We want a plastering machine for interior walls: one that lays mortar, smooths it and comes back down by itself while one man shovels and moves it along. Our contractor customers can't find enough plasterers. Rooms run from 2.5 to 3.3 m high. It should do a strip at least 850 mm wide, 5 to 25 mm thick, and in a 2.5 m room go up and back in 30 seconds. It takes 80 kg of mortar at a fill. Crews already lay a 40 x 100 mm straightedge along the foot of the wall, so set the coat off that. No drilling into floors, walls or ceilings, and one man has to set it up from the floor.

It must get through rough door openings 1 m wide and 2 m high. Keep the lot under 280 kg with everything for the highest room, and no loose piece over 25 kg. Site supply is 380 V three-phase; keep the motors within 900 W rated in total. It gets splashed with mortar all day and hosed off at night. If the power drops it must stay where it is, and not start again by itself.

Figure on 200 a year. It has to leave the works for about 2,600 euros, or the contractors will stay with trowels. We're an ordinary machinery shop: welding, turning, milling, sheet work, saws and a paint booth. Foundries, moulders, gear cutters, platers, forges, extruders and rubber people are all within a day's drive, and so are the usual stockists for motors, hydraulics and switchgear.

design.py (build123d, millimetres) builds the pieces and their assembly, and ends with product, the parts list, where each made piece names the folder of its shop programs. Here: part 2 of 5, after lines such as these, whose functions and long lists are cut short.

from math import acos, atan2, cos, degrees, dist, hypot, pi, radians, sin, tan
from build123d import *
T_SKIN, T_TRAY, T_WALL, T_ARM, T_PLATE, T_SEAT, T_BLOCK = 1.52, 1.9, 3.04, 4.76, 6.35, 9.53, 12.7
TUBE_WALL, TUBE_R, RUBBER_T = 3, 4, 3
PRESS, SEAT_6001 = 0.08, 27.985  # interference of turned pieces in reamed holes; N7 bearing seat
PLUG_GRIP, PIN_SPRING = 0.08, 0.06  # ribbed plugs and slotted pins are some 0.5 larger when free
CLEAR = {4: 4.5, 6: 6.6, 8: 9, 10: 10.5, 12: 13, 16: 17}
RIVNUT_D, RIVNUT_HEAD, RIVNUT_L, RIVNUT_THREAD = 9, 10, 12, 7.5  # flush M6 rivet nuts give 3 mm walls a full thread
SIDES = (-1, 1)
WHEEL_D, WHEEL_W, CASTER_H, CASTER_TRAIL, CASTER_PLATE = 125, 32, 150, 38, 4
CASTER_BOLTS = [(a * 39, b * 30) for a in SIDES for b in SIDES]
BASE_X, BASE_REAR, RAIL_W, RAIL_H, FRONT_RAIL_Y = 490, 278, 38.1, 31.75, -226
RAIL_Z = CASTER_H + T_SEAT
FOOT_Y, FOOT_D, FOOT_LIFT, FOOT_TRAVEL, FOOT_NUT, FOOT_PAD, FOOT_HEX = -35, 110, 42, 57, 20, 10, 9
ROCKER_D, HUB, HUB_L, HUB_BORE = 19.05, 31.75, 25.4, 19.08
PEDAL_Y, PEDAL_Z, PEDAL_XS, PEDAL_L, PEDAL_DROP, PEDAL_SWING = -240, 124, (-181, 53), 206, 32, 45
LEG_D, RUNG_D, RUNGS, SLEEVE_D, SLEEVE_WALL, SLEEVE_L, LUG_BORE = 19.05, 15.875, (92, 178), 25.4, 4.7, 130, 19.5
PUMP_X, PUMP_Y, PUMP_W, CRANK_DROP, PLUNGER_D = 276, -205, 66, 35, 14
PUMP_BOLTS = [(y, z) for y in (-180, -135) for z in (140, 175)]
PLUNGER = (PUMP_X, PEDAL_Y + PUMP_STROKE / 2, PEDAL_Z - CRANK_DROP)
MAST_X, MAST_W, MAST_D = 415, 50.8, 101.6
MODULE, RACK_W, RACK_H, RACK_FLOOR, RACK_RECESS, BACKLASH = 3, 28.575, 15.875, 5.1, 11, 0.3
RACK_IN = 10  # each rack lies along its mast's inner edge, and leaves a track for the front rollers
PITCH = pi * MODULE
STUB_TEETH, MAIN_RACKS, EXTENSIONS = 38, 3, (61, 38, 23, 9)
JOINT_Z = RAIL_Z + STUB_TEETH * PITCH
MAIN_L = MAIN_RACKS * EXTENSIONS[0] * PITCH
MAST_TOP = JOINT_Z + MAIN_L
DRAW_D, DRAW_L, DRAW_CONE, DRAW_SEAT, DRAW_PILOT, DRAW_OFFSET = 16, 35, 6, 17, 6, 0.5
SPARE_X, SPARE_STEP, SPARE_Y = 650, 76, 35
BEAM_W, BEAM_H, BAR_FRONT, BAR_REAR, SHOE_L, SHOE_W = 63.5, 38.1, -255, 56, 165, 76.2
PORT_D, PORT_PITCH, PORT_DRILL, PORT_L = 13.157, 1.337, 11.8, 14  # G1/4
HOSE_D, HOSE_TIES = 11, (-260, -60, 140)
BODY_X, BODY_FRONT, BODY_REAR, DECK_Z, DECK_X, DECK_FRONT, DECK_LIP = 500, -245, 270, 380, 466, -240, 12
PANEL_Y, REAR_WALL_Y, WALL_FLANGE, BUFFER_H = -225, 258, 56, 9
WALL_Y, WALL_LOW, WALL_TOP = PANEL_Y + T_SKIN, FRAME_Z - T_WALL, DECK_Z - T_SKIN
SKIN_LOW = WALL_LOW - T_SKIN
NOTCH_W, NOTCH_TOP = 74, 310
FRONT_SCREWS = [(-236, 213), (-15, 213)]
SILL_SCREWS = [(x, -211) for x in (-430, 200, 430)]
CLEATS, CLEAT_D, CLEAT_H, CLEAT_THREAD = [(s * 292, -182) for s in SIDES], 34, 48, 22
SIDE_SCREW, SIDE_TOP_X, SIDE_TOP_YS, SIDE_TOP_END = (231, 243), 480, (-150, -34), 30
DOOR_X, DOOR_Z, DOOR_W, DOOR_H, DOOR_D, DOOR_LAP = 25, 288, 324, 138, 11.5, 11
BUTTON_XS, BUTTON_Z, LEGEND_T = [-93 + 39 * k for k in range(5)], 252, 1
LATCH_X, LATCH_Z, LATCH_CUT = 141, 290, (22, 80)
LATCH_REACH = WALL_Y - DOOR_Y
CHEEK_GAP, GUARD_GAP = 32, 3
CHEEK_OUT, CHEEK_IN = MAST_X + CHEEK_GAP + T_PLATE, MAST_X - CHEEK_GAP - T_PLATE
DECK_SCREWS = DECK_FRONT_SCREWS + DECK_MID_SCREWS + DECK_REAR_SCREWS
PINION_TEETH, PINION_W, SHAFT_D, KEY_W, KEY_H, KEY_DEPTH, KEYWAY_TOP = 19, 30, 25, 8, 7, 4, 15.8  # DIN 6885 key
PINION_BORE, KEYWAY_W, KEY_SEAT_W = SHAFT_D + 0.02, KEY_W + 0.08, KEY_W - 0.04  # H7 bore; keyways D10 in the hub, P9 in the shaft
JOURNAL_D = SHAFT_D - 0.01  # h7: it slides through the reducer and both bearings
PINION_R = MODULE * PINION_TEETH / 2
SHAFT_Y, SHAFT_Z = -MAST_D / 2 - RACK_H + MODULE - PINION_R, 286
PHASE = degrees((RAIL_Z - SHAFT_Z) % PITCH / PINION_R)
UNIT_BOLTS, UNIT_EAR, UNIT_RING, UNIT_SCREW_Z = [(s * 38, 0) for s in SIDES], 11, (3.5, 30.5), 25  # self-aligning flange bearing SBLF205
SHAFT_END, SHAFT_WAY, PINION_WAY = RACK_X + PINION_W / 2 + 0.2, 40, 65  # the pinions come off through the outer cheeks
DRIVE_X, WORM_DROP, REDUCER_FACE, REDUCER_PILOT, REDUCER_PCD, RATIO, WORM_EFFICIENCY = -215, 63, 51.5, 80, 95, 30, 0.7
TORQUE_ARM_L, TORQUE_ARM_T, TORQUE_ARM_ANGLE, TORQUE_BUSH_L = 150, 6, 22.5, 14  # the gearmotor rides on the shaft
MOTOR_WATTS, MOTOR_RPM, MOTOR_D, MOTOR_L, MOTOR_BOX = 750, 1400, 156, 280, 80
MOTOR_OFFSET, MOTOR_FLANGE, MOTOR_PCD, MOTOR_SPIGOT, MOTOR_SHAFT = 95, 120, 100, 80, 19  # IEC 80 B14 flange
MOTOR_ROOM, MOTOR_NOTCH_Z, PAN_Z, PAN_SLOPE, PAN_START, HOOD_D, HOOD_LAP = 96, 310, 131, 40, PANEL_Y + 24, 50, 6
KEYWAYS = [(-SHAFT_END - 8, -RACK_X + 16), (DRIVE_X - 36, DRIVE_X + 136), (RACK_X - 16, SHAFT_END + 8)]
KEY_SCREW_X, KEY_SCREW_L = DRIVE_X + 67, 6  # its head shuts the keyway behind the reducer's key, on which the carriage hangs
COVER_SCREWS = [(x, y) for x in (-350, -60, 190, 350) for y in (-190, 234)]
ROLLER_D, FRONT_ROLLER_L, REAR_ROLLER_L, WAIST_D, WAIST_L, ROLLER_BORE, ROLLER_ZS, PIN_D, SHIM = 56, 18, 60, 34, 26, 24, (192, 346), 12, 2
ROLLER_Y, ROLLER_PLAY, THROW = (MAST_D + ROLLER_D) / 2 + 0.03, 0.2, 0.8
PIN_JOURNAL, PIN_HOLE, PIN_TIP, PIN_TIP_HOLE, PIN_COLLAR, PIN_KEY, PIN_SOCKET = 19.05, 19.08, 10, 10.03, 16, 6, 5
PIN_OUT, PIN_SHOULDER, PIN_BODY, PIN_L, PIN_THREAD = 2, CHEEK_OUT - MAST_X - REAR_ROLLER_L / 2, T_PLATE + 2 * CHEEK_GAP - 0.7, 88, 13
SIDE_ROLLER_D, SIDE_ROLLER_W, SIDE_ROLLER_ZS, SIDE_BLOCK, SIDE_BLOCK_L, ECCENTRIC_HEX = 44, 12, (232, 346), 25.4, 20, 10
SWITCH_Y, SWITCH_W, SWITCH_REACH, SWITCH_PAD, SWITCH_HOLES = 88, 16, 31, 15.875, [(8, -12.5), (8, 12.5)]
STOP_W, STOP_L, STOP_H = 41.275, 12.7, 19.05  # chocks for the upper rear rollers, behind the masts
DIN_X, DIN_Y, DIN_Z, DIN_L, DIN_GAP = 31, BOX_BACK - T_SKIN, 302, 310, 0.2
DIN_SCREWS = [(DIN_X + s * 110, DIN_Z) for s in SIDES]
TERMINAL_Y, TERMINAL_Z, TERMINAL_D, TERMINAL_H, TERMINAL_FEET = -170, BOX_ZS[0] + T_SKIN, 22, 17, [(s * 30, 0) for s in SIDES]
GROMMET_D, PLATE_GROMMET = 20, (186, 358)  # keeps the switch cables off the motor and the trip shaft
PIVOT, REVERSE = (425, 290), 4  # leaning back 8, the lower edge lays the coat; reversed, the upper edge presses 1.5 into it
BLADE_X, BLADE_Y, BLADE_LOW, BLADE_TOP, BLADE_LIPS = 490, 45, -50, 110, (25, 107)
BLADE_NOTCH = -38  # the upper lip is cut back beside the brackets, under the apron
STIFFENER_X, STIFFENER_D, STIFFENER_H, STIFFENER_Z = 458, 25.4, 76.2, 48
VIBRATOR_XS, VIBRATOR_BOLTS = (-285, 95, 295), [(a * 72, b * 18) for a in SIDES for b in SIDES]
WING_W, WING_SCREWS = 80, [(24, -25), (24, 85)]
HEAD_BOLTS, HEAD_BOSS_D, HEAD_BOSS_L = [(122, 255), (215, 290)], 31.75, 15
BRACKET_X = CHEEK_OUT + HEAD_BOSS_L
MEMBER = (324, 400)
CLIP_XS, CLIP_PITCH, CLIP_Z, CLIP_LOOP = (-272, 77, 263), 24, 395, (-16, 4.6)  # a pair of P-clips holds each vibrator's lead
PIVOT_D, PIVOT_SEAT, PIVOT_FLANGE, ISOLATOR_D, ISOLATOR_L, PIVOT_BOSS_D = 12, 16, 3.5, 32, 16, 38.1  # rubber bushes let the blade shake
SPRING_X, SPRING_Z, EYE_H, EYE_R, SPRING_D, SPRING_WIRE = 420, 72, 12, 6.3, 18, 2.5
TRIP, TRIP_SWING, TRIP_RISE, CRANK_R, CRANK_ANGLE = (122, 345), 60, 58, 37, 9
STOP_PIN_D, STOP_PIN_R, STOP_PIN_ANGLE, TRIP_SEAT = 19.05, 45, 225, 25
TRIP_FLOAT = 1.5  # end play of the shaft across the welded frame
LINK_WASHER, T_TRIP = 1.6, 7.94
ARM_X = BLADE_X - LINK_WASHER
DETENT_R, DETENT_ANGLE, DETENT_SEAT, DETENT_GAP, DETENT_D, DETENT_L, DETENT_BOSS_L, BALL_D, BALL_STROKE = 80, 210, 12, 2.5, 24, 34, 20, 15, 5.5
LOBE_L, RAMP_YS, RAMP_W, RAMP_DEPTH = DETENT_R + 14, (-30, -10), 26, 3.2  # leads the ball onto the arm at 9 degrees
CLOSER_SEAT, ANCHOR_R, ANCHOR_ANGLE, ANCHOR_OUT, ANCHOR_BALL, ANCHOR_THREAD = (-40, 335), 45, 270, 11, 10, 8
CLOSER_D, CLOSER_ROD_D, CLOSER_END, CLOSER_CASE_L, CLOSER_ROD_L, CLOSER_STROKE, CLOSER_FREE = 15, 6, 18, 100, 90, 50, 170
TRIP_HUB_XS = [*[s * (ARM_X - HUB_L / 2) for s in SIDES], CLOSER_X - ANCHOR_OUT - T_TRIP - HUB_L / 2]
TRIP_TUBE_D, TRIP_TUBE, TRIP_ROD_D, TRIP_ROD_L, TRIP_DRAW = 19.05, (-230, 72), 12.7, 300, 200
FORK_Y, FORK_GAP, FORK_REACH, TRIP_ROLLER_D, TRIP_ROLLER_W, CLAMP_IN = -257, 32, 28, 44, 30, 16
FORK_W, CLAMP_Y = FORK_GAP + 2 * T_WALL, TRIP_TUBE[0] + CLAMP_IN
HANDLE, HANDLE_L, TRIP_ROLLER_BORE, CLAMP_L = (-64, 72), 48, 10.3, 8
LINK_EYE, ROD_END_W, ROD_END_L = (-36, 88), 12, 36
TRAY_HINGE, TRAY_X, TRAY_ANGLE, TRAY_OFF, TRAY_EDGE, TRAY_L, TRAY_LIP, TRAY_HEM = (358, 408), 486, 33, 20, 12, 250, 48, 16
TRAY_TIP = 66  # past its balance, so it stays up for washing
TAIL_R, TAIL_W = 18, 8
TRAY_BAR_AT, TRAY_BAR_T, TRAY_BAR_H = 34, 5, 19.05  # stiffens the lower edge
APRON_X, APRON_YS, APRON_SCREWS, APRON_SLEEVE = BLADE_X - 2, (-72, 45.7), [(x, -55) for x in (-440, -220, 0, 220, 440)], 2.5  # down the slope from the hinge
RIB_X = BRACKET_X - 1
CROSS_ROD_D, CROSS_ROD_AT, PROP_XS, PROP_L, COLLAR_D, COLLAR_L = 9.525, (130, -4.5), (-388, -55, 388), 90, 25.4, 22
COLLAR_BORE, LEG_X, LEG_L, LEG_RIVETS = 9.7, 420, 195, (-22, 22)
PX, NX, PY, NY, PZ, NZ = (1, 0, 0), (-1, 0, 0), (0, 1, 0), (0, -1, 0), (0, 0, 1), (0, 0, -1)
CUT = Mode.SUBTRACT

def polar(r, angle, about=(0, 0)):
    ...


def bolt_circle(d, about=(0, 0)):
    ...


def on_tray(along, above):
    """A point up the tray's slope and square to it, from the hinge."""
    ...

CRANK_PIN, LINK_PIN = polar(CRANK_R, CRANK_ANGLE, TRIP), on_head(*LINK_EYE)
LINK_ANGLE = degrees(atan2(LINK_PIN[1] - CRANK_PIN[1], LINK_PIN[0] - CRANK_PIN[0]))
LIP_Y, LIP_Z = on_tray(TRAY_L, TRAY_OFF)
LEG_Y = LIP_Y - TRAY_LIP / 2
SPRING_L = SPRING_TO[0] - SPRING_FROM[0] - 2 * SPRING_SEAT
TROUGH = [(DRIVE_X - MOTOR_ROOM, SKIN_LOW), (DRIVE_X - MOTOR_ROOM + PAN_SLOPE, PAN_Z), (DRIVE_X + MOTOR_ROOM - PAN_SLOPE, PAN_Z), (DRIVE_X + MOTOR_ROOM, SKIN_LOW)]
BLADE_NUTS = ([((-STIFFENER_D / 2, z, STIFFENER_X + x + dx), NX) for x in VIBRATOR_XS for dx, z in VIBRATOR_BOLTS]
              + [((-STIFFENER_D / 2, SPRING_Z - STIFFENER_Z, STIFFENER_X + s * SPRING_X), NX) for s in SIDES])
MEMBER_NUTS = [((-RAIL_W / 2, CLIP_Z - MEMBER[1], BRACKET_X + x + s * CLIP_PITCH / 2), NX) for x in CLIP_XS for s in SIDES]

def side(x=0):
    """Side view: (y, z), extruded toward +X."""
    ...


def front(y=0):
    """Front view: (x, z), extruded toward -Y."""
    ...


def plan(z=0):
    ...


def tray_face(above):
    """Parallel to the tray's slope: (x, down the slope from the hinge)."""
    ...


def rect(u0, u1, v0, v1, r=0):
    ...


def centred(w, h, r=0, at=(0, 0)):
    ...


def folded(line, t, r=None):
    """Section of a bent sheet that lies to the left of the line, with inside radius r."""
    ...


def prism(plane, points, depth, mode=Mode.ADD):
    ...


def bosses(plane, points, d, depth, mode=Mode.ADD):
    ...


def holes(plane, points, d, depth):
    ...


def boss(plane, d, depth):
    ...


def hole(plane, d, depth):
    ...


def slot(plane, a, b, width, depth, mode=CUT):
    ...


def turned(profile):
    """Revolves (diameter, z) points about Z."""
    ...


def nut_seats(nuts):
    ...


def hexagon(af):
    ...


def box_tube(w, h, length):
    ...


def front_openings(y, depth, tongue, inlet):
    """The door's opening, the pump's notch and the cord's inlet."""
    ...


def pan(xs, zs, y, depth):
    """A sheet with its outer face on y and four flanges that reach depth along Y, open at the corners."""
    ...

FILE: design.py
def make_roller_pin():
    """The body lies on Z; journal and threaded tip share an axis beside it."""
    axis, d = [(THROW, 0)], PIN_D - 0.02
    with BuildPart() as p:
        turned([(0, 0), (PIN_COLLAR, 0), (PIN_COLLAR, PIN_SHOULDER), (d, PIN_SHOULDER), (d, PIN_BODY), (0, PIN_BODY)])
        bosses(plan(-PIN_OUT), axis, PIN_JOURNAL, PIN_OUT + PIN_SHOULDER - 1)
        bosses(plan(PIN_BODY), axis, PIN_TIP, PIN_L - PIN_BODY)
        chamfer(p.edges().sort_by(Axis.Z)[-1], 1)
        prism(plan(-PIN_OUT), [(x + THROW, y) for x, y in hexagon(PIN_KEY)], PIN_SOCKET, CUT)
        with Locations((THROW, 0, PIN_SOCKET - PIN_OUT)):
            Cone(PIN_KEY / 2 - 0.05, 0, 1.1, align=(Align.CENTER, Align.CENTER, Align.MIN), mode=CUT)
    return p.part


def make_cross_shaft():
    """The keyways lie in one line, which keeps the pinions in phase; the keys are driven in along them."""
    with BuildPart() as p:
        boss(plan(-SHAFT_END), JOURNAL_D, 2 * SHAFT_END)
        for a, b in KEYWAYS:
            slot(side(SHAFT_D / 2 - KEY_DEPTH), (0, a), (0, b), KEY_SEAT_W, KEY_H)
        for s in SIDES:
            hole(plan(s * SHAFT_END), 10, -s * 22)
        holes(side(SHAFT_D / 2 - KEY_DEPTH), [(0, KEY_SCREW_X)], 4, -KEY_SCREW_L - 2)
    return p.part


def make_pinion_blank(bore):
    return make_ring(bore, 2 * (PINION_R + MODULE), PINION_W)


def make_pinion():
    base, root, tip = PINION_R * cos(radians(20)), PINION_R - 1.25 * MODULE, PINION_R + MODULE

    def half_tooth(r):
        angle = acos(base / r)
        return degrees((PITCH / 2 - BACKLASH) / (2 * PINION_R) + tan(radians(20)) - radians(20) - tan(angle) + angle)

    radii = [base + (tip - base) * (k / 5) ** 1.5 for k in range(6)]
    step, foot = 360 / PINION_TEETH, half_tooth(base)
    with BuildPart() as p:
        with BuildSketch():
            with BuildLine():
                for mid in (k * step for k in range(PINION_TEETH)):
                    for s in SIDES:
                        Line(polar(root, mid + s * foot), polar(base, mid + s * foot))
                        Spline(*[polar(r, mid + s * half_tooth(r)) for r in radii])
                    ThreePointArc(polar(tip, mid - half_tooth(tip)), polar(tip, mid), polar(tip, mid + half_tooth(tip)))
                    ThreePointArc(polar(root, mid + foot), polar(root, mid + step / 2), polar(root, mid + step - foot))
            make_face()
        extrude(amount=PINION_W)
        hole(plan(), PINION_BORE, PINION_W)
        prism(plan(), rect(0, KEYWAY_TOP, -KEYWAY_W / 2, KEYWAY_W / 2), PINION_W, CUT)
    return p.part


def make_shaft_spacer(length):
    with BuildPart() as p:
        boss(plan(), 33, length)
        hole(plan(), SHAFT_D + 0.3, length)
    return p.part


# ---------------------------------------------------------------- skin

def mast_opening(gap):
    """Round the left mast, with bays for the rack in front and for cams and chock behind."""
    x, y, rack, bay = MAST_W / 2 + gap, MAST_D / 2 + gap, RACK_IN - RACK_W / 2 - gap, STOP_W / 2 + gap
    return [(x, -y - RACK_H), (x, y), (bay, y), (bay, y + STOP_L), (-bay, y + STOP_L), (-bay, y), (-x, y), (-x, -y), (rack, -y), (rack, -y - RACK_H)]


def make_deck():
    low, rear = DECK_Z - DECK_LIP, REAR_WALL_Y + T_SKIN + 0.5
    with BuildPart() as p:
        prism(side(-DECK_X), folded([(rear, low), (rear, DECK_Z), (DECK_FRONT, DECK_Z), (DECK_FRONT, low)], T_SKIN), 2 * DECK_X)
        for s in SIDES:
            prism(plan(DECK_Z), [(s * (MAST_X - x), y) for x, y in mast_opening(2.5)][::-s], -T_SKIN, CUT)
        holes(plan(DECK_Z), DECK_SCREWS, CLEAR[6], -T_SKIN)
        holes(plan(DECK_Z), CLEATS, CLEAR[8], -T_SKIN)
    return p.part


def make_wiper():
    with BuildPart() as p:
        prism(plan(), rect(0.5 - CHEEK_GAP, CHEEK_GAP - 0.5, -90, 84, 4), RUBBER_T)
        prism(plan(), mast_opening(0.2), RUBBER_T, CUT)
    return p.part


def make_front_panel():
    with BuildPart() as p:
        prism(side(-DECK_X), folded([(PANEL_Y, WALL_TOP - 0.5), (PANEL_Y, SKIN_LOW), (PANEL_Y + 23, SKIN_LOW)], T_SKIN), 2 * DECK_X)
        front_openings(PANEL_Y, T_SKIN, 0, 29)
        holes(front(PANEL_Y), FRONT_SCREWS, CLEAR[6], -T_SKIN)
        holes(plan(SKIN_LOW), SILL_SCREWS, CLEAR[6], T_SKIN)
    return p.part


def make_right_panel():
    x, top, start = BODY_X, DECK_Z - 2 * T_SKIN - 0.5, BODY_FRONT + 2 * T_SKIN + 0.5
    with BuildPart() as p:
        prism(plan(SKIN_LOW), folded([(DECK_X + 0.5, PANEL_Y), (DECK_X + 0.5, BODY_FRONT), (x, BODY_FRONT), (x, BODY_REAR)], T_SKIN), top - SKIN_LOW)
        prism(front(SIDE_TOP_END), folded([(x, SKIN_LOW), (x, DECK_Z), (DECK_X + 0.5, DECK_Z)], T_SKIN), SIDE_TOP_END - start)
        holes(side(x), [SIDE_SCREW], CLEAR[6], -T_SKIN)
        holes(plan(DECK_Z), [(SIDE_TOP_X, y) for y in SIDE_TOP_YS], CLEAR[6], -T_SKIN)
    return p.part


def make_left_panel():
    right = make_right_panel()
    with BuildPart() as p:
        mirror(right, about=Plane.YZ)
    return p.part


def make_belly_pan():
    # Shuts the drive in from below
    x = CHEEK_IN - 1
    with BuildPart() as p:
        prism(front(REAR_WALL_Y), folded([(-x, SKIN_LOW), *TROUGH, (x, SKIN_LOW)], T_SKIN), REAR_WALL_Y - PAN_START)
        prism(plan(SKIN_LOW), rect(PUMP_X - NOTCH_W / 2, PUMP_X + NOTCH_W / 2, PANEL_Y, PUMP_Y + 96, 4), T_SKIN, CUT)
        for nut in ((s * x, e * ROLLER_Y) for s in SIDES for e in SIDES):
            prism(plan(SKIN_LOW), centred(26, 23, 3, nut), T_SKIN, CUT)
        holes(plan(SKIN_LOW), COVER_SCREWS, CLEAR[6] + 1, T_SKIN)
    return p.part


def make_pan_end():
    # Closes the front of the pan's trough; its slots let the motor's air out
    with BuildPart() as p:
        prism(front(), [(x, z - 0.5, 2) for x, z in TROUGH], T_SKIN)
        for x in range(DRIVE_X - 48, DRIVE_X + 49, 12):
            slot(front(), (x, PAN_Z + 10), (x, SKIN_LOW - 12), 6, T_SKIN)
    return p.part


def make_door():
    with BuildPart() as p:
        pan((-DOOR_W / 2, DOOR_W / 2), (-DOOR_H / 2, DOOR_H / 2), 0, DOOR_D)
        holes(front(), [(x - DOOR_X, BUTTON_Z - DOOR_Z) for x in BUTTON_XS], 22.5, -T_SKIN)  # IEC 60947-5-1, 22 mm devices
        prism(front(), centred(*LATCH_CUT, 1, (LATCH_X - DOOR_X, LATCH_Z - DOOR_Z)), -T_SKIN, CUT)
    return p.part


def make_latch_tongue():
    with BuildPart() as p:
        prism(plan(), rect(-9, 44, -9, 9, 6), -T_WALL)
        prism(plan(), centred(7.25, 7.25), -T_WALL, CUT)
    return p.part


def make_cord_cleat():
    with BuildPart() as p:
        turned([(0, 0), (27, 0), (27, CLEAT_H - 16), (CLEAT_D, CLEAT_H - 12), (CLEAT_D, CLEAT_H - 2), (CLEAT_D - 4, CLEAT_H), (0, CLEAT_H)])
        hole(plan(), 8, CLEAT_THREAD)
    return p.part


# ---------------------------------------------------------------- trip rods

def make_trip_shaft():
    with BuildPart() as p:
        boss(side(-ARM_X - T_TRIP), ROCKER_D, 2 * (ARM_X + T_TRIP))
        holes(plan(-HUB / 2), [(x, 0) for x in TRIP_HUB_XS], 6, HUB)
    return p.part


def flanged_bush(bore, seat, seat_l, flange, flange_l):
    turned([(bore, seat_l), (seat - 1, seat_l), (seat + PRESS, seat_l - 0.5), (seat + PRESS, 0), (flange, 0), (flange, -flange_l), (bore, -flange_l)])


def make_trip_bush():
    with BuildPart() as p:
        flanged_bush(ROCKER_D + 0.15, TRIP_SEAT, 8, 31, ARM_X - HUB_L - CHEEK_OUT - TRIP_FLOAT / 2)
    return p.part


def make_trip_arm_blank():
    """Carries the rod and the crank pin; the curved slot ends the swing both ways, and the lobe takes the detent's ball."""
    face, play, lobe, (toe, heel) = side(-T_TRIP / 2), 0.4, -LOBE_L, RAMP_YS
    short = degrees(play / STOP_PIN_R)
    with BuildPart() as p:
        prism(face, [(50, -6, 10), (50, 18, 10), (0, 30, 20), (-54, HANDLE[1] + 11, 12), (-76, HANDLE[1] + 11, 12), (-88, TRIP_RISE + 8, 8), (-88, TRIP_RISE - 13, 8),
                     (-60, 15, 20), (-60, -34, 20), (-32, -58, 20), (heel + 2, -62, 2), (heel + 2, lobe + RAMP_W, 2), (toe, lobe + RAMP_W, 2), (toe, lobe, 6),
                     (14, lobe, 6), (36, -52, 20)], T_TRIP)
        hole(face, LUG_BORE, T_TRIP)
        holes(face, [polar(CRANK_R, CRANK_ANGLE), HANDLE], 8, T_TRIP)
        holes(face, [polar(DETENT_R, DETENT_ANGLE + TRIP_SWING)], DETENT_SEAT, T_TRIP)
        with BuildSketch(face):
            with BuildLine(mode=Mode.PRIVATE):
                arc = CenterArc((0, 0), STOP_PIN_R, STOP_PIN_ANGLE + short, TRIP_SWING - 2 * short)
            SlotArc(arc, STOP_PIN_D + 2 * play)
        extrude(amount=T_TRIP, dir=PX, mode=CUT)
    return p.part


def make_trip_arm():
    """The lobe is ramped on both faces, so the arm serves either side."""
    blank, (toe, heel) = make_trip_arm_blank(), RAMP_YS
    with BuildPart() as p:
        add(blank)
        for s in SIDES:
            prism(plan(-LOBE_L), [(s * T_TRIP / 2, heel), (s * T_TRIP / 2, toe), (s * (T_TRIP / 2 - RAMP_DEPTH), toe)][::-s], RAMP_W + 2, CUT)
    return p.part


def make_spring_crank():
    with BuildPart() as p:
        prism(side(), [(-22, -22, 12), (22, -22, 20), (ANCHOR_R + 14, -13, 11), (ANCHOR_R + 14, 13, 11), (22, 22, 20), (-22, 22, 12)], T_TRIP)
        hole(side(), LUG_BORE, T_TRIP)
        holes(side(), [(ANCHOR_R, 0)], 6, T_TRIP)
    return p.part


def make_trip_tube():
    length = TRIP_TUBE[1] - TRIP_TUBE[0]
    with BuildPart() as p:
        boss(front(), TRIP_TUBE_D, -length)
        hole(front(), TRIP_TUBE_D - 2 * TUBE_WALL, -length)
        holes(plan(), [(0, CLAMP_IN)], CLEAR[6], -TRIP_TUBE_D)
    return p.part


def make_trip_rod():
    with BuildPart() as p:
        boss(front(), TRIP_ROD_D, -TRIP_ROD_L)
    return p.part


def make_roller_fork():
    x, y = FORK_W / 2, -FORK_REACH - 9
    with BuildPart() as p:
        prism(plan(-14), folded([(x, y), (x, 0), (-x, 0), (-x, y)], T_WALL), 28)
        holes(side(-x), [(-FORK_REACH, 0)], CLEAR[6], FORK_W)
    return p.part


def make_trip_roller():
    d, end = TRIP_ROLLER_D, TRIP_ROLLER_W / 2
    with BuildPart() as p:
        turned([(TRIP_ROLLER_BORE, -end), (d, -end, 6), (d, end, 6), (TRIP_ROLLER_BORE, end)])
    return p.part


# ---------------------------------------------------------------- head

def make_head_bracket():
    face, (y, z), (ey, ez) = side(-T_PLATE / 2), PIVOT, TRAY_HINGE
    with BuildPart() as p:
        prism(face, [(98, 230, 18), (140, 230, 15), (215, 262, 30), (y + 20, z - 20, 17), (y + 20, z + 20, 17), (ey, 335, 15), (ey, ez - 20), (ey + 11, ez - 9, 6),
                     (ey + 11, ez + 11, 10), (274, ez + 11, 8), (264, 336, 15), (190, 318, 20), (98, 280, 18)], T_PLATE)
        holes(face, HEAD_BOLTS, CLEAR[12], T_PLATE)
        holes(face, [PIVOT], 10, T_PLATE)
        holes(face, [TRAY_HINGE], 8.3, T_PLATE)
    return p.part


def make_cross_member():
    with BuildPart() as p:
        box_tube(RAIL_W, RAIL_H, 2 * BRACKET_X)
        nut_seats(MEMBER_NUTS)
    return p.part


def make_blade():
    low, top = BLADE_LIPS
    with BuildPart() as p:
        prism(side(-BLADE_X), folded([(BLADE_Y - low, BLADE_LOW), (BLADE_Y, BLADE_LOW), (BLADE_Y, BLADE_TOP), (BLADE_Y - top, BLADE_TOP)], T_WALL, 4), 2 * BLADE_X)
        for s in SIDES:
            prism(plan(BLADE_TOP), rect(s * STIFFENER_X, s * BLADE_X, BLADE_Y - top, BLADE_NOTCH), -T_WALL, CUT)
    return p.part


def make_blade_stiffener():
    with BuildPart() as p:
        box_tube(STIFFENER_D, STIFFENER_H, 2 * STIFFENER_X)
        nut_seats(BLADE_NUTS)
    return p.part


def make_stiffener_cap():
    # Keeps mortar out of the tube
    with BuildPart() as p:
        prism(plan(), centred(STIFFENER_D - 2, STIFFENER_H - 2, TUBE_R - 1), T_WALL)
    return p.part


def make_end_plate():
    face = side(-T_ARM / 2)
    with BuildPart() as p:
        prism(face, [(-60, 122, 6), (-68, 66, 10), (-14, BLADE_LOW + 6, 10), (BLADE_Y, BLADE_LOW - 1, 2), (BLADE_Y, BLADE_TOP + 2, 2)], T_ARM)
        hole(face, PIVOT_BOSS_D + 0.2, T_ARM)
        holes(face, [LINK_EYE], 8, T_ARM)
        holes(face, WING_SCREWS, CLEAR[6], T_ARM)
    return p.part


def make_pivot_bush():
    with BuildPart() as p:
        flanged_bush(PIVOT_D + 0.1, PIVOT_SEAT, ISOLATOR_L, 22, PIVOT_FLANGE)
    return p.part


def make_pivot_boss():
    bore = ISOLATOR_D - PRESS
    with BuildPart() as p:
        turned([(bore, 0), (PIVOT_BOSS_D, 0), (PIVOT_BOSS_D, ISOLATOR_L), (bore + 1, ISOLATOR_L), (bore, ISOLATOR_L - 0.5)])
    return p.part


def make_blade_wing():
    with BuildPart() as p:
        prism(plan(BLADE_LOW), folded([(WING_W, BLADE_Y), (0, BLADE_Y), (0, 13)], T_WALL, 4), BLADE_TOP - BLADE_LOW)
        holes(side(), WING_SCREWS, CLEAR[6], T_WALL)
    return p.part


def make_apron():
    """Runs on from the tray's lower edge onto the blade's upper lip; the mortar keeps it down there as the blade leans."""
    with BuildPart() as p:
        prism(plan(), rect(-APRON_X, APRON_X, *APRON_YS, 3), RUBBER_T)
        holes(plan(), APRON_SCREWS, 10.2, RUBBER_T)
    return p.part


# ---------------------------------------------------------------- mortar tray

def make_tray():
    edge, start = LIP_Y - TRAY_LIP, 42
    slope = Plane((0, *on_tray(start, TRAY_OFF)), x_dir=PX, z_dir=(0, *on_tray(1, 0)))
    with BuildPart() as p:
        inset = TRAY_X - T_TRAY - 0.5
        prism(side(-inset), folded([(edge, LIP_Z - TRAY_HEM), (edge, LIP_Z), (LIP_Y, LIP_Z), on_tray(TRAY_EDGE, TRAY_OFF)], T_TRAY), 2 * inset)
        prism(slope, folded([(-TRAY_X, -TRAY_HEM), (-TRAY_X, 0), (TRAY_X, 0), (TRAY_X, -TRAY_HEM)], T_TRAY), TRAY_L - start - 3)
        holes(plan(LIP_Z), [(s * LEG_X, LEG_Y) for s in SIDES], CLEAR[8], T_TRAY)
        holes(plan(LIP_Z), [(s * LEG_X + dx, LEG_Y) for s in SIDES for dx in LEG_RIVETS], 4.2, T_TRAY)
        holes(tray_face(TRAY_OFF), APRON_SCREWS, CLEAR[6], T_TRAY)
    return p.part


def make_tray_bar():
    with BuildPart() as p:
        prism(plan(), centred(2 * (RIB_X - T_ARM), TRAY_BAR_T), -TRAY_BAR_H)
    return p.part


def make_tray_rib():
    """Its tail meets the cross member when the tray is tipped up."""
    face, room = side(-T_ARM / 2), TRAY_HINGE[0] - MEMBER[0] - RAIL_W / 2 - TAIL_W / 2
    corners = [(TRAY_EDGE + 1, TRAY_OFF), (200, TRAY_OFF), (200, 10), (140, -17), (118, -17), (40, 2), (-5, 2)]
    with BuildPart() as p:
        prism(face, [on_tray(*c) for c in corners], T_ARM)
        boss(face, 20, T_ARM)
        slot(face, (0, 0), polar(TAIL_R, 180 + degrees(acos(room / TAIL_R)) + TRAY_TIP), TAIL_W, T_ARM, Mode.ADD)
        hole(face, 6, T_ARM)
        holes(face, [on_tray(*CROSS_ROD_AT)], CROSS_ROD_D + 0.2, T_ARM)
    return p.part


def make_cross_rod():
    with BuildPart() as p:
        boss(side(-RIB_X), CROSS_ROD_D, 2 * RIB_X)
    return p.part


def make_prop_collar():
    with BuildPart() as p:
        boss(side(-COLLAR_L / 2), COLLAR_D, COLLAR_L)
        hole(side(-COLLAR_L / 2), COLLAR_BORE, COLLAR_L)
        hole(plan(-COLLAR_D / 2), 8, COLLAR_D)
    return p.part


def make_leg_plate():
    with BuildPart() as p:
        prism(plan(), centred(64, 34, 3), T_WALL)
        hole(plan(), CLEAR[8], T_WALL)
        holes(plan(), [(x, 0) for x in LEG_RIVETS], 4.2, T_WALL)
    return p.part


# ---------------------------------------------------------------- standard parts

def shank(d, length):
    turned([(0, 0), (d, 0), (d, 0.6 - length), (d - 1.2, -length), (0, -length)])


def make_button_screw(d, length):
    across, high, key = {4: (7.6, 2.2, 2.5), 6: (10.5, 3.3, 4), 8: (14, 4.4, 5)}[d]
    with BuildPart() as p:
        turned([(0, 0), (across, 0), (across, 0.15 * high), (0.82 * across, 0.62 * high, high), (0.5 * across, high), (0, high)])
        shank(d, length)
        prism(plan(high), hexagon(key), -0.6 * high, CUT)
    return p.part


def make_cap_screw(d, length):
    across, key = {4: (7, 3), 5: (8.5, 4), 6: (10, 5), 8: (13, 6)}[d]
    with BuildPart() as p:
        boss(plan(), across, d)
        shank(d, length)
        prism(plan(d), hexagon(key), -0.55 * d, CUT)
    return p.part


def make_bolt(d, length):
    flats, high = {6: (10, 4), 8: (13, 5.3), 10: (16, 6.4), 12: (18, 7.5)}[d]
    with BuildPart() as p:
        prism(plan(), hexagon(flats), high)
        shank(d, length)
    return p.part


def make_countersunk_screw():
    """ISO 10642, M4 x 12."""
    with BuildPart() as p:
        turned([(0, 0), (8.96, 0), (4, -2.48), (0, -2.48)])
        shank(4, 12)
        prism(plan(), hexagon(2.5), -1.8, CUT)
    return p.part


def make_draw_screw():
    """ISO 4027."""
    with BuildPart() as p:
        turned([(0, 0), (DRAW_D - 2, 0), (DRAW_D, -1), (DRAW_D, DRAW_CONE - DRAW_L), (DRAW_D - 2 * DRAW_CONE, -DRAW_L), (0, -DRAW_L)])
        prism(plan(), hexagon(8), -10, CUT)
    return p.part


def make_shoulder_screw(d, length):
    """ISO 7379; the shoulder ends on z = 0."""
    across, high, key, thread, thread_l = {8: (13, 5.5, 4, 6, 11), 12: (18, 9, 6, 10, 16)}[d]
    with BuildPart() as p:
        boss(plan(), d - 0.02, length)
        boss(plan(length), across, high)
        shank(thread, thread_l)
        prism(plan(length + high), hexagon(key), -0.55 * high, CUT)
    return p.part


def make_nut(d, flats, high, collar=0):
    with BuildPart() as p:
        prism(plan(), hexagon(flats), high)
        if collar:
            boss(plan(high), 0.9 * flats, collar)
        hole(plan(), d, high + collar)
    return p.part


def make_ring(bore, d, high):
    """A boss, a washer, a sleeve, a bearing's inner ring, a spring pin or a spring's coils."""
    with BuildPart() as p:
        boss(plan(), d, high)
        hole(plan(), bore, high)
    return p.part


def make_outer_ring(bore, d, high):
    with BuildPart() as p:
        land = d - 0.4 * (d - bore)
        turned([(bore, 0.3), (land, 0.3), (land, 0), (d, 0, 0.6), (d, high, 0.6), (land, high), (land, high - 0.3), (bore, high - 0.3)])
    return p.part


def make_head_spring():
    return make_ring(SPRING_D - 2 * SPRING_WIRE, SPRING_D, SPRING_L)


def make_threaded_rod(d, length):
    with BuildPart() as p:
        shank(d, length)
    return p.part


def make_dowel(d, length):
    with BuildPart() as p:
        turned([(0, 0), (d, 0), (d, length - 0.6), (d - 1, length), (0, length)])
    return p.part


def make_clinch_nut():
    with BuildPart() as p:
        turned([(4, -0.9), (5.4, -0.9), (5.4, 0), (7.9, 0), (7.9, 2), (4, 2)])
    return p.part


def make_eccentric_bush():
    with BuildPart() as p:
        boss(plan(), PIN_D - 0.02, -9.5)
        prism(plan(), hexagon(14), ECCENTRIC_HEX)
        holes(plan(ECCENTRIC_HEX), [(0, THROW)], 8.1, -20)
    return p.part


def make_o_ring(bore):
    with BuildPart() as p:
        Torus(bore / 2 + 1.25, 1.25)
    return p.part


def make_rivet():
    with BuildPart() as p:
        turned([(0, 2.4), (7, 2.4, 2.3), (7, 0), (4, 0), (4, -5), (7, -5), (7, -7.4, 2.3), (0, -7.4)])
    return p.part


def make_key(length):
    end = (length - KEY_W) / 2
    with BuildPart() as p:
        slot(side(SHAFT_D / 2 - KEY_DEPTH), (0, -end), (0, end), KEY_W, KEY_H, Mode.ADD)
    return p.part


def make_tube_cap(w, h):
    with BuildPart() as p:
        prism(plan(), centred(w, h, TUBE_R), 3)
        prism(plan(), centred(w - 2 * TUBE_WALL + PLUG_GRIP, h - 2 * TUBE_WALL + PLUG_GRIP, 2), -12)
        prism(plan(), centred(w - 10, h - 10, 1), -12, CUT)
    return p.part


def make_tube_plug():
    with BuildPart() as p:
        boss(plan(), 18.5, 2)
        boss(plan(), TRIP_TUBE_D - 2 * TUBE_WALL + PLUG_GRIP, -10)
        hole(plan(), 9, -10)
    return p.part


def make_cheek_plug():
    d = PINION_WAY
    with BuildPart() as p:
        turned([(0, 2), (d + 5, 2, 1), (d + 5, 0), (d, 0), (d, -T_PLATE), (d + 1.2, -T_PLATE), (d - 2, -11), (d - 3, -11), (d - 3, 0), (0, 0)])
    return p.part


def make_cable_clip():
    with BuildPart() as p:
        prism(plan(), rect(-6, 6, CLIP_LOOP[0], 7, 2), 1)
        bosses(side(-6), [CLIP_LOOP], 9, 12)
        holes(side(-6), [CLIP_LOOP], 6.2, 12)
        hole(plan(), 6.4, 1)
    return p.part


def make_buffer():
    with BuildPart() as p:
        turned([(0, 0), (20, 0), (20, BUFFER_H, 2), (0, BUFFER_H)])
        shank(6, 12)
    return p.part


def make_isolator():
    """Rubber bonded between two steel sleeves; the inner one is the longer."""
    end = ISOLATOR_L
    with BuildPart() as p:
        turned([(PIVOT_SEAT, 0), (20, 0), (20, 1), (ISOLATOR_D, 1), (ISOLATOR_D, end - 1), (20, end - 1), (20, end), (PIVOT_SEAT, end)])
    return p.part


def make_rivet_nut():
    """As set, with its bulge behind the wall."""
    thread = RIVNUT_THREAD - RIVNUT_L
    with BuildPart() as p:
        turned([(6.6, 0), (RIVNUT_HEAD, 0), (RIVNUT_D, -0.5), (RIVNUT_D, -T_WALL), (11.5, -T_WALL), (11.5, thread), (RIVNUT_D, thread),
                (RIVNUT_D, -RIVNUT_L), (6, -RIVNUT_L), (6, thread), (6.6, thread)])
    return p.part


def make_hose_tie():
    def loop(t):
        y, z, nose = RAIL_W / 2 + t, RAIL_H / 2 + t, -RAIL_W / 2 - HOSE_D - t
        return [(y, -z, TUBE_R + t), (y, z, TUBE_R + t), (-y, z, TUBE_R + t), (nose, 3 + t / 2, 4), (nose, -3 - t / 2, 4), (-y, -z, TUBE_R + t)]

    with BuildPart() as p:
        prism(side(-3.8), loop(1.5), 7.6)
        prism(side(-3.8), loop(0), 7.6, CUT)
    return p.part


def make_door_gasket():
    """Drawn squeezed, from 15 to 10.8."""
    with BuildPart() as p:
        prism(front(T_SKIN), centred(DOOR_W - 7, DOOR_H - 7, 3), -10.8)
        prism(front(T_SKIN), centred(DOOR_W - 21, DOOR_H - 21), -10.8, CUT)
    return p.part


def make_rod_end():
    """ISO 12240-4, M8 female: the eye lies about Z, the shank along X."""
    with BuildPart() as p:
        boss(plan(-4.5), 24, 9)
        prism(plan(-4), rect(9, 18, -4.5, 4.5), 8)
        boss(side(18), 12.5, ROD_END_L - 18)
        Sphere(8.04, mode=CUT)
        hole(side(ROD_END_L), 8, -16)
    return p.part

def make_rod_end_ball():
    with BuildPart() as p:
        boss(plan(-ROD_END_W / 2), 18, ROD_END_W)
        Sphere(8, mode=Mode.INTERSECT)
        hole(plan(-ROD_END_W / 2), 8.06, ROD_END_W)
    return p.part


def make_eye_bolt():
    with BuildPart() as p:
        boss(plan(), 11, EYE_H - EYE_R + 2)
        bosses(side(-2), [(0, EYE_H)], 2 * EYE_R, 4)
        holes(side(-2), [(0, EYE_H)], EYE_R, 4)
        shank(6, 12)
    return p.part


def make_set_screw(length):
    with BuildPart() as p:
        shank(6, length)
        prism(plan(), hexagon(3), -3, CUT)
    return p.part


def make_star_screw(knob, d, length):
    with BuildPart() as p:
        boss(plan(), d + 10, 14)
        boss(plan(14), knob, 16)
        holes(plan(14), [polar(0.56 * knob, 60 * k) for k in range(6)], 0.32 * knob, 16)
        shank(d, length)
    return p.part


def make_reset_handle():
    with BuildPart() as p:
        boss(plan(), 13, 24)
        prism(front(5), [(-6, 12), (8, 12), (HANDLE_L, 22, 2), (HANDLE_L, 30, 3), (-6, 24)], 10)
        shank(8, T_TRIP)
    return p.part


def make_levelling_foot(d, pad, high, length):
    with BuildPart() as p:
        turned([(0, 0), (pad, 0), (pad, high / 2), (1.6 * d, high), (d, high), (d, length), (0, length)])
    return p.part


def make_machine_foot():
    """A stem with a hexagon for the spanner; its pad swivels"""
    foot = make_levelling_foot(20, FOOT_D, FOOT_PAD, CASTER_H - FOOT_LIFT)
    with BuildPart() as p:
        add(foot)
        prism(plan(FOOT_PAD), hexagon(24), FOOT_HEX)
    return p.part


# ---------------------------------------------------------------- bought units

def make_caster_plate():
    with BuildPart() as p:
        prism(plan(CASTER_H), centred(100, 82, 8), -CASTER_PLATE)
        boss(plan(CASTER_H), 62, -12)
        boss(plan(CASTER_H), 14, -19)
        boss(plan(CASTER_H - 19), 24, -3)
        holes(plan(CASTER_H), CASTER_BOLTS, CLEAR[8], -CASTER_PLATE)
    return p.part


def make_caster_fork():
    crown, axle = CASTER_H - 18.9, (-CASTER_TRAIL, WHEEL_D / 2)
    with BuildPart() as p:
        turned([(14.2, crown), (70, crown), (70, CASTER_H - 12.05, 4), (14.2, CASTER_H - 12.05)])
        for s in SIDES:
            prism(side(s * 19), [(-26, crown), (26, crown), (22, 105, 20), (axle[0] + 8, axle[1] - 15, 10), (axle[0] - 16, axle[1] - 8, 10)], s * 3.5)
            prism(side(s * 22.5), [(y + axle[0], z + axle[1]) for y, z in hexagon(16)], s * 6)
        bosses(side(-19), [axle], 12, 38)
    return p.part


def make_caster_wheel():
    half = [(12.1, 18.7), (34, 18.7), (38, 8), (88, 8), (94, WHEEL_W / 2), (WHEEL_D, WHEEL_W / 2, 10)]
    with BuildPart() as p:
        turned(half + [(c[0], -c[1], *c[2:]) for c in half[::-1]])
    return p.part


def make_pump_body():
    """Barrel below, tank and filler above, and the release valve's nose over the rail."""
    x = PUMP_W / 2
    with BuildPart() as p:
        prism(side(-x), [(8, 72, 6), (90, 72, 6), (90, 250, 8), (0, 250, 8), (0, 150), (8, 140)], PUMP_W)
        bosses(plan(250), [(0, 24)], 28, 16)
        prism(side(-20), [(0, 194), (0, 218), (-58, 218, 8), (-58, 194, 8)], 40)
        prism(side(-4.2), rect(-60, -30, 190, 220), 8.4, CUT)
        holes(side(-20), [(-48, 206)], 8.1, 40)
        holes(front(8), [(0, PLUNGER[2])], PLUNGER_D + 0.1, PUMP_Y + 8 - PLUNGER[1] - 75)
        holes(side(-x), [(y - PUMP_Y, z) for y, z in PUMP_BOLTS], 8, 14)
        bosses(front(90), [(s * 16, 134) for s in SIDES], 18, -18)  # G1/4 outlets
    return p.part


def make_pump_plunger():
    with BuildPart() as p:
        prism(side(-9), rect(-8, 26, -7, 7, 4), 18)
        prism(side(-3.6), rect(-9, 20, -8, 8), 7.2, CUT)
        hole(side(-9), 8, 18)
        boss(front(26), PLUNGER_D, -49)
    return p.part


def make_release_lever():
    with BuildPart() as p:
        slot(side(-4), (0, 0), (-34, -64), 13, 8, Mode.ADD)
        boss(side(-20), 8, 40)
    return p.part


def make_hose_elbow():
    with BuildPart() as p:
        boss(plan(), PORT_D, 12)
        prism(plan(), hexagon(27), -6)
        prism(plan(-6), centred(18, 18, 2), -19)
        bosses(front(9), [(0, -16)], 15, -22)
        hole(plan(12), 6, -30)
        holes(front(), [(0, -16)], 5, -31)
    return p.part


def make_flange_unit():
    """The housing, with the outer ring in its spherical seat."""
    with BuildPart() as p:
        prism(plan(), [(-54, 0, 10), (0, -39, 31), (54, 0, 10), (0, 39, 31)], UNIT_EAR)
        boss(plan(), 60, 20)
        hole(plan(), 52, UNIT_RING[0])
        hole(plan(), 33.9, 20)
        holes(plan(), UNIT_BOLTS, CLEAR[8], UNIT_EAR)
    return p.part


def make_unit_ring():
    """The long inner ring, tapped for two set screws."""
    with BuildPart() as p:
        boss(plan(UNIT_RING[0]), 33.8, UNIT_RING[1] - UNIT_RING[0])
        hole(plan(), SHAFT_D, UNIT_RING[1])
        holes(side(), [(0, UNIT_SCREW_Z)], 6, 17)
        holes(front(), [(0, UNIT_SCREW_Z)], 6, -17)
    return p.part


def make_torque_arm():
    """Bolts to the reducer's side; a rubber bush is bonded in its eye."""
    eye = polar(TORQUE_ARM_L, TORQUE_ARM_ANGLE)
    with BuildPart() as p:
        boss(side(), 110, -TORQUE_ARM_T)
        prism(side(), [polar(r, TORQUE_ARM_ANGLE + 90, about) for r, about in ((-40, (0, 0)), (-17, eye), (17, eye), (40, (0, 0)))], -TORQUE_ARM_T)
        bosses(side(), [eye], 36, -TORQUE_BUSH_L + 2)
        bosses(side(), [eye], 18, -TORQUE_BUSH_L)
        holes(side(), [eye], 10.1, -TORQUE_BUSH_L)
        hole(side(), REDUCER_PILOT + 0.1, -TORQUE_ARM_T)
        holes(side(), bolt_circle(REDUCER_PCD), CLEAR[8], -TORQUE_ARM_T)
    return p.part


def make_reducer_case():
    """Size 63 worm reducer about its output axis X; the worm lies below, along Y."""
    worm = [(0, -WORM_DROP)]
    with BuildPart() as p:
        prism(side(-31), rect(-72, 72, -102, 72, 14), 62)
        boss(side(-REDUCER_FACE), 110, 2 * REDUCER_FACE)
        boss(side(-REDUCER_FACE - 3), REDUCER_PILOT, 2 * REDUCER_FACE + 6)
        bosses(front(72), worm, 62, -13)
        bosses(front(MOTOR_OFFSET), worm, MOTOR_FLANGE, 10)
        holes(front(MOTOR_OFFSET), worm, MOTOR_SPIGOT + 0.05, 3.5)
        holes(front(MOTOR_OFFSET), worm, 33.1, 20)
        holes(front(MOTOR_OFFSET - 20), worm, 36.1, 135)
        holes(front(MOTOR_OFFSET), bolt_circle(MOTOR_PCD, worm[0]), CLEAR[6], 10)
        holes(front(MOTOR_OFFSET - 10), bolt_circle(MOTOR_PCD, worm[0]), 16, 30)
        hole(side(-60), 45.1, 120)
        hole(side(-14.1), 89.5, 28.2)
        holes(side(-REDUCER_FACE), bolt_circle(REDUCER_PCD), 8, 16)
    return p.part


def make_reducer_wheel():
    with BuildPart() as p:
        boss(plan(-56), 45, 112)
        boss(plan(-14), 89, 28)
        hole(plan(-56), PINION_BORE, 112)
        prism(plan(-56), rect(0, KEYWAY_TOP, -KEY_W / 2, KEY_W / 2), 112, CUT)
    return p.part


def make_reducer_worm():
    with BuildPart() as p:
        boss(front(-4), 33, 20)
        boss(front(-20.1), 36, 134.8)
        hole(front(-4), MOTOR_SHAFT + 0.02, 38)
        prism(front(-4), rect(-3, 3, 0, 12.3), 38, CUT)
    return p.part


def make_motor_case():
    """Frame 80 with its brake under the fan cowl; the flange lies on y = 0."""
    fins = [polar(r, 15 * k + a) for k in range(24) for r, a in ((65, -2.5), (76, -1), (76, 1), (65, 2.5))]
    with BuildPart() as p:
        boss(front(), MOTOR_SPIGOT, 3)
        boss(front(), MOTOR_FLANGE, -22)
        prism(front(22), fins, -148)
        boss(front(170), MOTOR_D, 170 - MOTOR_L)
        fillet(p.edges().sort_by(Axis.Y)[-1], 18)
        prism(plan(50), centred(MOTOR_BOX, MOTOR_BOX, 8, (0, 58)), 70)
        hole(front(-3), 20.1, -253)
        hole(front(50), 70.6, -95)
        holes(front(), bolt_circle(MOTOR_PCD), 6, -14)
    return p.part


def make_motor_rotor():
    with BuildPart() as p:
        boss(front(), MOTOR_SHAFT, 40)
        prism(front(-6), rect(-3, 3, 0, 12), 30)
        boss(front(), 20, -249.9)
        boss(front(50.1), 70, -94.8)
    return p.part


def make_vibrator():
    """Stands on z = 0; its rotor and weights are shut in along X."""
    with BuildPart() as p:
        prism(plan(), centred(164, 56, 6), 5)
        prism(plan(5), centred(70, 34), 12)
        bosses(side(-43), [(0, 36)], 56, 86)
        bosses(side(-62), [(0, 36)], 50, 124)
        holes(plan(), VIBRATOR_BOLTS, CLEAR[6], 5)
    return p.part


def make_detent_body():
    with BuildPart() as p:
        shank(DETENT_D, DETENT_L)
        hole(plan(), BALL_D + 0.1, -BALL_D)
    return p.part


def make_detent_ball():
    with BuildPart() as p:
        Sphere(BALL_D / 2)
    return p.part


def make_ball_stud():
    with BuildPart() as p:
        shank(6, ANCHOR_THREAD)
        prism(plan(), hexagon(10), 3.5)
        boss(plan(), 6, ANCHOR_OUT)
        with Locations((0, 0, ANCHOR_OUT)):
            Sphere(ANCHOR_BALL / 2)
    return p.part


def ball_socket():
    """A gas spring's end, about its ball: it opens toward -X, and its shank lies along Z."""
    boss(side(-3), CLOSER_D, 11)
    boss(plan(6), 10, CLOSER_END - 6)
    Sphere(ANCHOR_BALL / 2 + 0.04, mode=CUT)


def make_gas_spring_case():
    with BuildPart() as p:
        ball_socket()
        boss(plan(CLOSER_END), CLOSER_D, CLOSER_CASE_L - CLOSER_END)
        hole(plan(CLOSER_FREE - CLOSER_STROKE - CLOSER_ROD_L), CLOSER_ROD_D + 0.1, CLOSER_CASE_L)
    return p.part


def make_gas_spring_rod():
    with BuildPart() as p:
        ball_socket()
        boss(plan(CLOSER_END), CLOSER_ROD_D, CLOSER_ROD_L - CLOSER_END)
    return p.part


def make_limit_switch():
    with BuildPart() as p:
        prism(side(-SWITCH_W / 2), rect(0, 49, -20, 20, 2), SWITCH_W)
        boss(front(), 14, 12)
        hole(front(-12), 9.1, -22)
        holes(side(-SWITCH_W / 2), SWITCH_HOLES, 5.2, SWITCH_W)
    return p.part


def make_switch_plunger():
    with BuildPart() as p:
        boss(front(5), 9, SWITCH_REACH - 1)
        bosses(side(-2.5), [(6 - SWITCH_REACH, 0)], 12, 5)
    return p.part


def make_din_rail():
    with BuildPart() as p:
        prism(side(-DIN_L / 2), folded([(-17.5, 6.5), (-13.5, 6.5), (-13.5, 0), (13.5, 0), (13.5, 6.5), (17.5, 6.5)], 1, 0.5), DIN_L)  # EN 60715, 35 x 7.5
        holes(plan(), [(x - DIN_X, 0) for x, _ in DIN_SCREWS], CLEAR[4], 1)
    return p.part


def make_din_device(width, high, shoulder, deep, poles):
    """Switchgear that clips on the rail, with a row of terminals on each shoulder."""
    half = [(high / 2, 3), (high / 2, shoulder), (min(22, high / 4), shoulder), (min(22, high / 4), deep)]
    with BuildPart() as p:
        prism(side(-width / 2), half + [(-y, z) for y, z in half[::-1]], width)
        prism(side(-width / 2), [(-17.1, 3), (17.1, 3), (17.1, 6.5), (17.5, 6.5), (17.5, 7.5), (-17.5, 7.5), (-17.5, 6.5), (-17.1, 6.5)], width, CUT)
        holes(plan(shoulder), [(width * ((k + 0.5) / poles - 0.5), s * (high / 2 - 7)) for k in range(poles) for s in SIDES], 3.5, -4)
    return p.part


def make_terminal_strip(ways, pitch):
    """Each way has two spring clamps in front and two behind; it stands on two snap-in feet."""
    xs = [pitch * (k - (ways - 1) / 2) for k in range(ways)]
    with BuildPart() as p:
        prism(plan(), centred(ways * pitch, TERMINAL_D), TERMINAL_H)
        holes(plan(TERMINAL_H), [(x, s * 6) for x in xs for s in SIDES], 3, -3)
        bosses(plan(), TERMINAL_FEET, 3.9, -T_SKIN)
        with Locations(*[(x, y, -T_SKIN) for x, y in TERMINAL_FEET]):
            Cone(1.5, 2.4, 3, align=(Align.CENTER, Align.CENTER, Align.MAX))
    return p.part


def make_button(d, high):
    """A 22 mm panel device: collar, bezel and cap. The collar bears on its legend plate at z = 0."""
    with BuildPart() as p:
        turned([(0, -38), (22, -38), (22, 0), (30, 0), (30, 4, 0.6), (27, 4), (27, 5), (29, 5), (29, 11, 1.5), (22, 11), (22, high - 6), (d, high - 6), (d, high, 4), (0, high)])
    return p.part


def make_pilot_lamp():
    with BuildPart() as p:
        turned([(0, -38), (22, -38), (22, 0), (30, 0), (30, 6, 0.6), (27, 6), (27, 17, 4), (0, 17)])
    return p.part


def make_legend_plate():
    with BuildPart() as p:
        prism(plan(), rect(-15.5, 15.5, -27, 16, 2), LEGEND_T)
        hole(plan(), 22.3, LEGEND_T)
    return p.part


def make_latch_case():
    with BuildPart() as p:
        prism(plan(), centred(28, 92, 4), 3)
        prism(plan(), centred(*LATCH_CUT, 1), 0.1 - LATCH_REACH)
        for s in SIDES:
            prism(side(-6), [(s * LATCH_CUT[1] / 2, -T_SKIN), (s * (LATCH_CUT[1] / 2 + 0.6), -T_SKIN), (s * LATCH_CUT[1] / 2, -8)], 12)
        prism(plan(3), centred(18, 44, 2, (0, 18)), -1, CUT)
        bosses(plan(3), [(0, -30)], 14, 1.5)
        hole(plan(3), 10.1, -17)
    return p.part


def make_latch_cam():
    with BuildPart() as p:
        prism(plan(3.1), rect(-8, 8, -10, 38, 3), 3)
        boss(plan(3.1), 10, -LATCH_REACH - 3.1)
        prism(plan(-LATCH_REACH), centred(7, 7), -2.8)
        hole(plan(-LATCH_REACH - 2.8), 4, 10)
    return p.part


def make_hinge_pin_half():
    with BuildPart() as p:
        for s in SIDES:
            boss(plan(s * 8.1), 9, s * 10)
            prism(plan(s * 8.1), rect(-8, 0, 1, 6), s * 10)
        boss(plan(-8.1), 5, 16.2)
    return p.part


def make_hinge_door_half():
    with BuildPart() as p:
        boss(plan(-8), 9, 16)
        prism(plan(-8), rect(0, 6, -3, 3), 16)
        hole(plan(-8), 5.1, 16)
    return p.part


def make_cable_gland(d):
    """EN 62444; its seal closes on the cable."""
    flats, thread, high, bore = {12: (15, 9, 22, 6.2), 20: (24, 12, 28, 9.2)}[d]
    with BuildPart() as p:
        boss(plan(), d, -thread)
        prism(plan(), hexagon(flats), 5)
        turned([(0, 5), (d - 1, 5), (d - 1, 9), (flats, 9), (flats, high, flats / 4), (0, high)])
        hole(plan(-thread), bore, thread + high)
    return p.part


def make_grommet(wall):
    with BuildPart() as p:
        turned([(15, 2), (24, 2), (24, 0), (GROMMET_D, 0), (GROMMET_D, -wall), (22, -wall), (GROMMET_D - 1, -wall - 3), (15, -wall - 3)])
    return p.part


def make_plug():
    with BuildPart() as p:
        prism(plan(), centred(74, 60, 14), 44)
        fillet(p.edges().group_by(Axis.Z)[-1], 8)
        turned([(0, 44), (52, 44), (48, 76, 9), (0, 76)])
        bosses(front(-15), [(0, 58)], 20, 22)
        bosses(front(-28), [(0, 58)], 22, 7)  # cord clamp, with its ears and screw
        prism(front(-28), rect(9, 21, 55, 61), 7)
        bosses(plan(51), [(17, -31.5)], 3, 10)
        bosses(plan(61), [(17, -31.5)], 5.5, 2.5)
    return p.part


# ---------------------------------------------------------------- assembly

def at(point, z=PZ, x=None):
    """Puts a piece's origin on the point, with its Z, and its X if given, along those ways."""
    return Plane(point, x_dir=x or (PY if abs(z[0]) == 1 else PX), z_dir=z).location


def handed(place, s, length):
    """A piece drawn for the left side; on the right (s = 1) it is turned end for end."""
    return place if s < 0 else place * Pos(0, 0, length) * Rot(0, 180, 0)


def copies(name, last, first=1):
    return [f"{name}-{k}" for k in range(first, last + 1)]


def batch(name, size, k):
    """The k-th run of that many copies."""
    return copies(name, size * k, size * (k - 1) + 1)


def joined(how, first, *others):
    return [[other, first, how] for other in others]


def put(what, way=None, travel=60, **more):
    step = {"put": [what] if isinstance(what, str) else what, **more}
    return {**step, "from": way, "travel": travel} if way else step


def group(name, *steps):
    return {"group": name, "steps": list(steps)}


def joint(name, kind, on, point, axis, span=None, **more):
    return {"name": name, "type": kind, "on": on, "moves": more.pop("moves", name), "at": point, "axis": axis, **({"range": span} if span else {}), **more}


def cable(d, finish, body, *points):
    """Points are (place, direction), or (place, direction, body) where the cable has gone over to another body."""
    return {"d": d, "finish": finish, "through": [[p[2] if len(p) > 2 else body, p[0], p[1]] for p in points]}


if __name__ == "__main__":
    pedal = Pos(0, PEDAL_Y, PEDAL_Z) * Rot(PEDAL_DROP, 0, 0)
    shaft = at((0, SHAFT_Y, SHAFT_Z), PX, (0, *polar(1, PHASE)))
    head = Pos(0, *PIVOT) * Rot(-REVERSE, 0, 0)
    tray = Pos(0, *TRAY_HINGE)
    link = Pos(0, *CRANK_PIN) * Rot(LINK_ANGLE, 0, 0)
    rail_mid, beam_mid = RAIL_Z + RAIL_H / 2, MAST_TOP + BEAM_H / 2
    stubs = [Pos(s * MAST_X, 0, RAIL_Z) for s in SIDES]
    mains = [Pos(s * MAST_X, 0, JOINT_Z) for s in SIDES]
    spares = {n: [Pos(SPARE_X + (2 * k + j) * SPARE_STEP, SPARE_Y, 0) for j in (0, 1)] for k, n in enumerate(EXTENSIONS)}
    stub_tubes = [handed(place, s, STUB_TEETH * PITCH) for place, s in zip(stubs, SIDES)]
    main_tubes = [handed(place, s, MAIN_L) for place, s in zip(mains, SIDES)]
    spare_tubes = {n: [handed(place, -s, n * PITCH) for place, s in zip(spares[n], SIDES)] for n in EXTENSIONS}
    under_racks = {**spare_tubes, 38: stub_tubes + spare_tubes[38], 61: [m * Pos(0, 0, k * 61 * PITCH) for m in main_tubes for k in range(MAIN_RACKS)] + spare_tubes[61]}
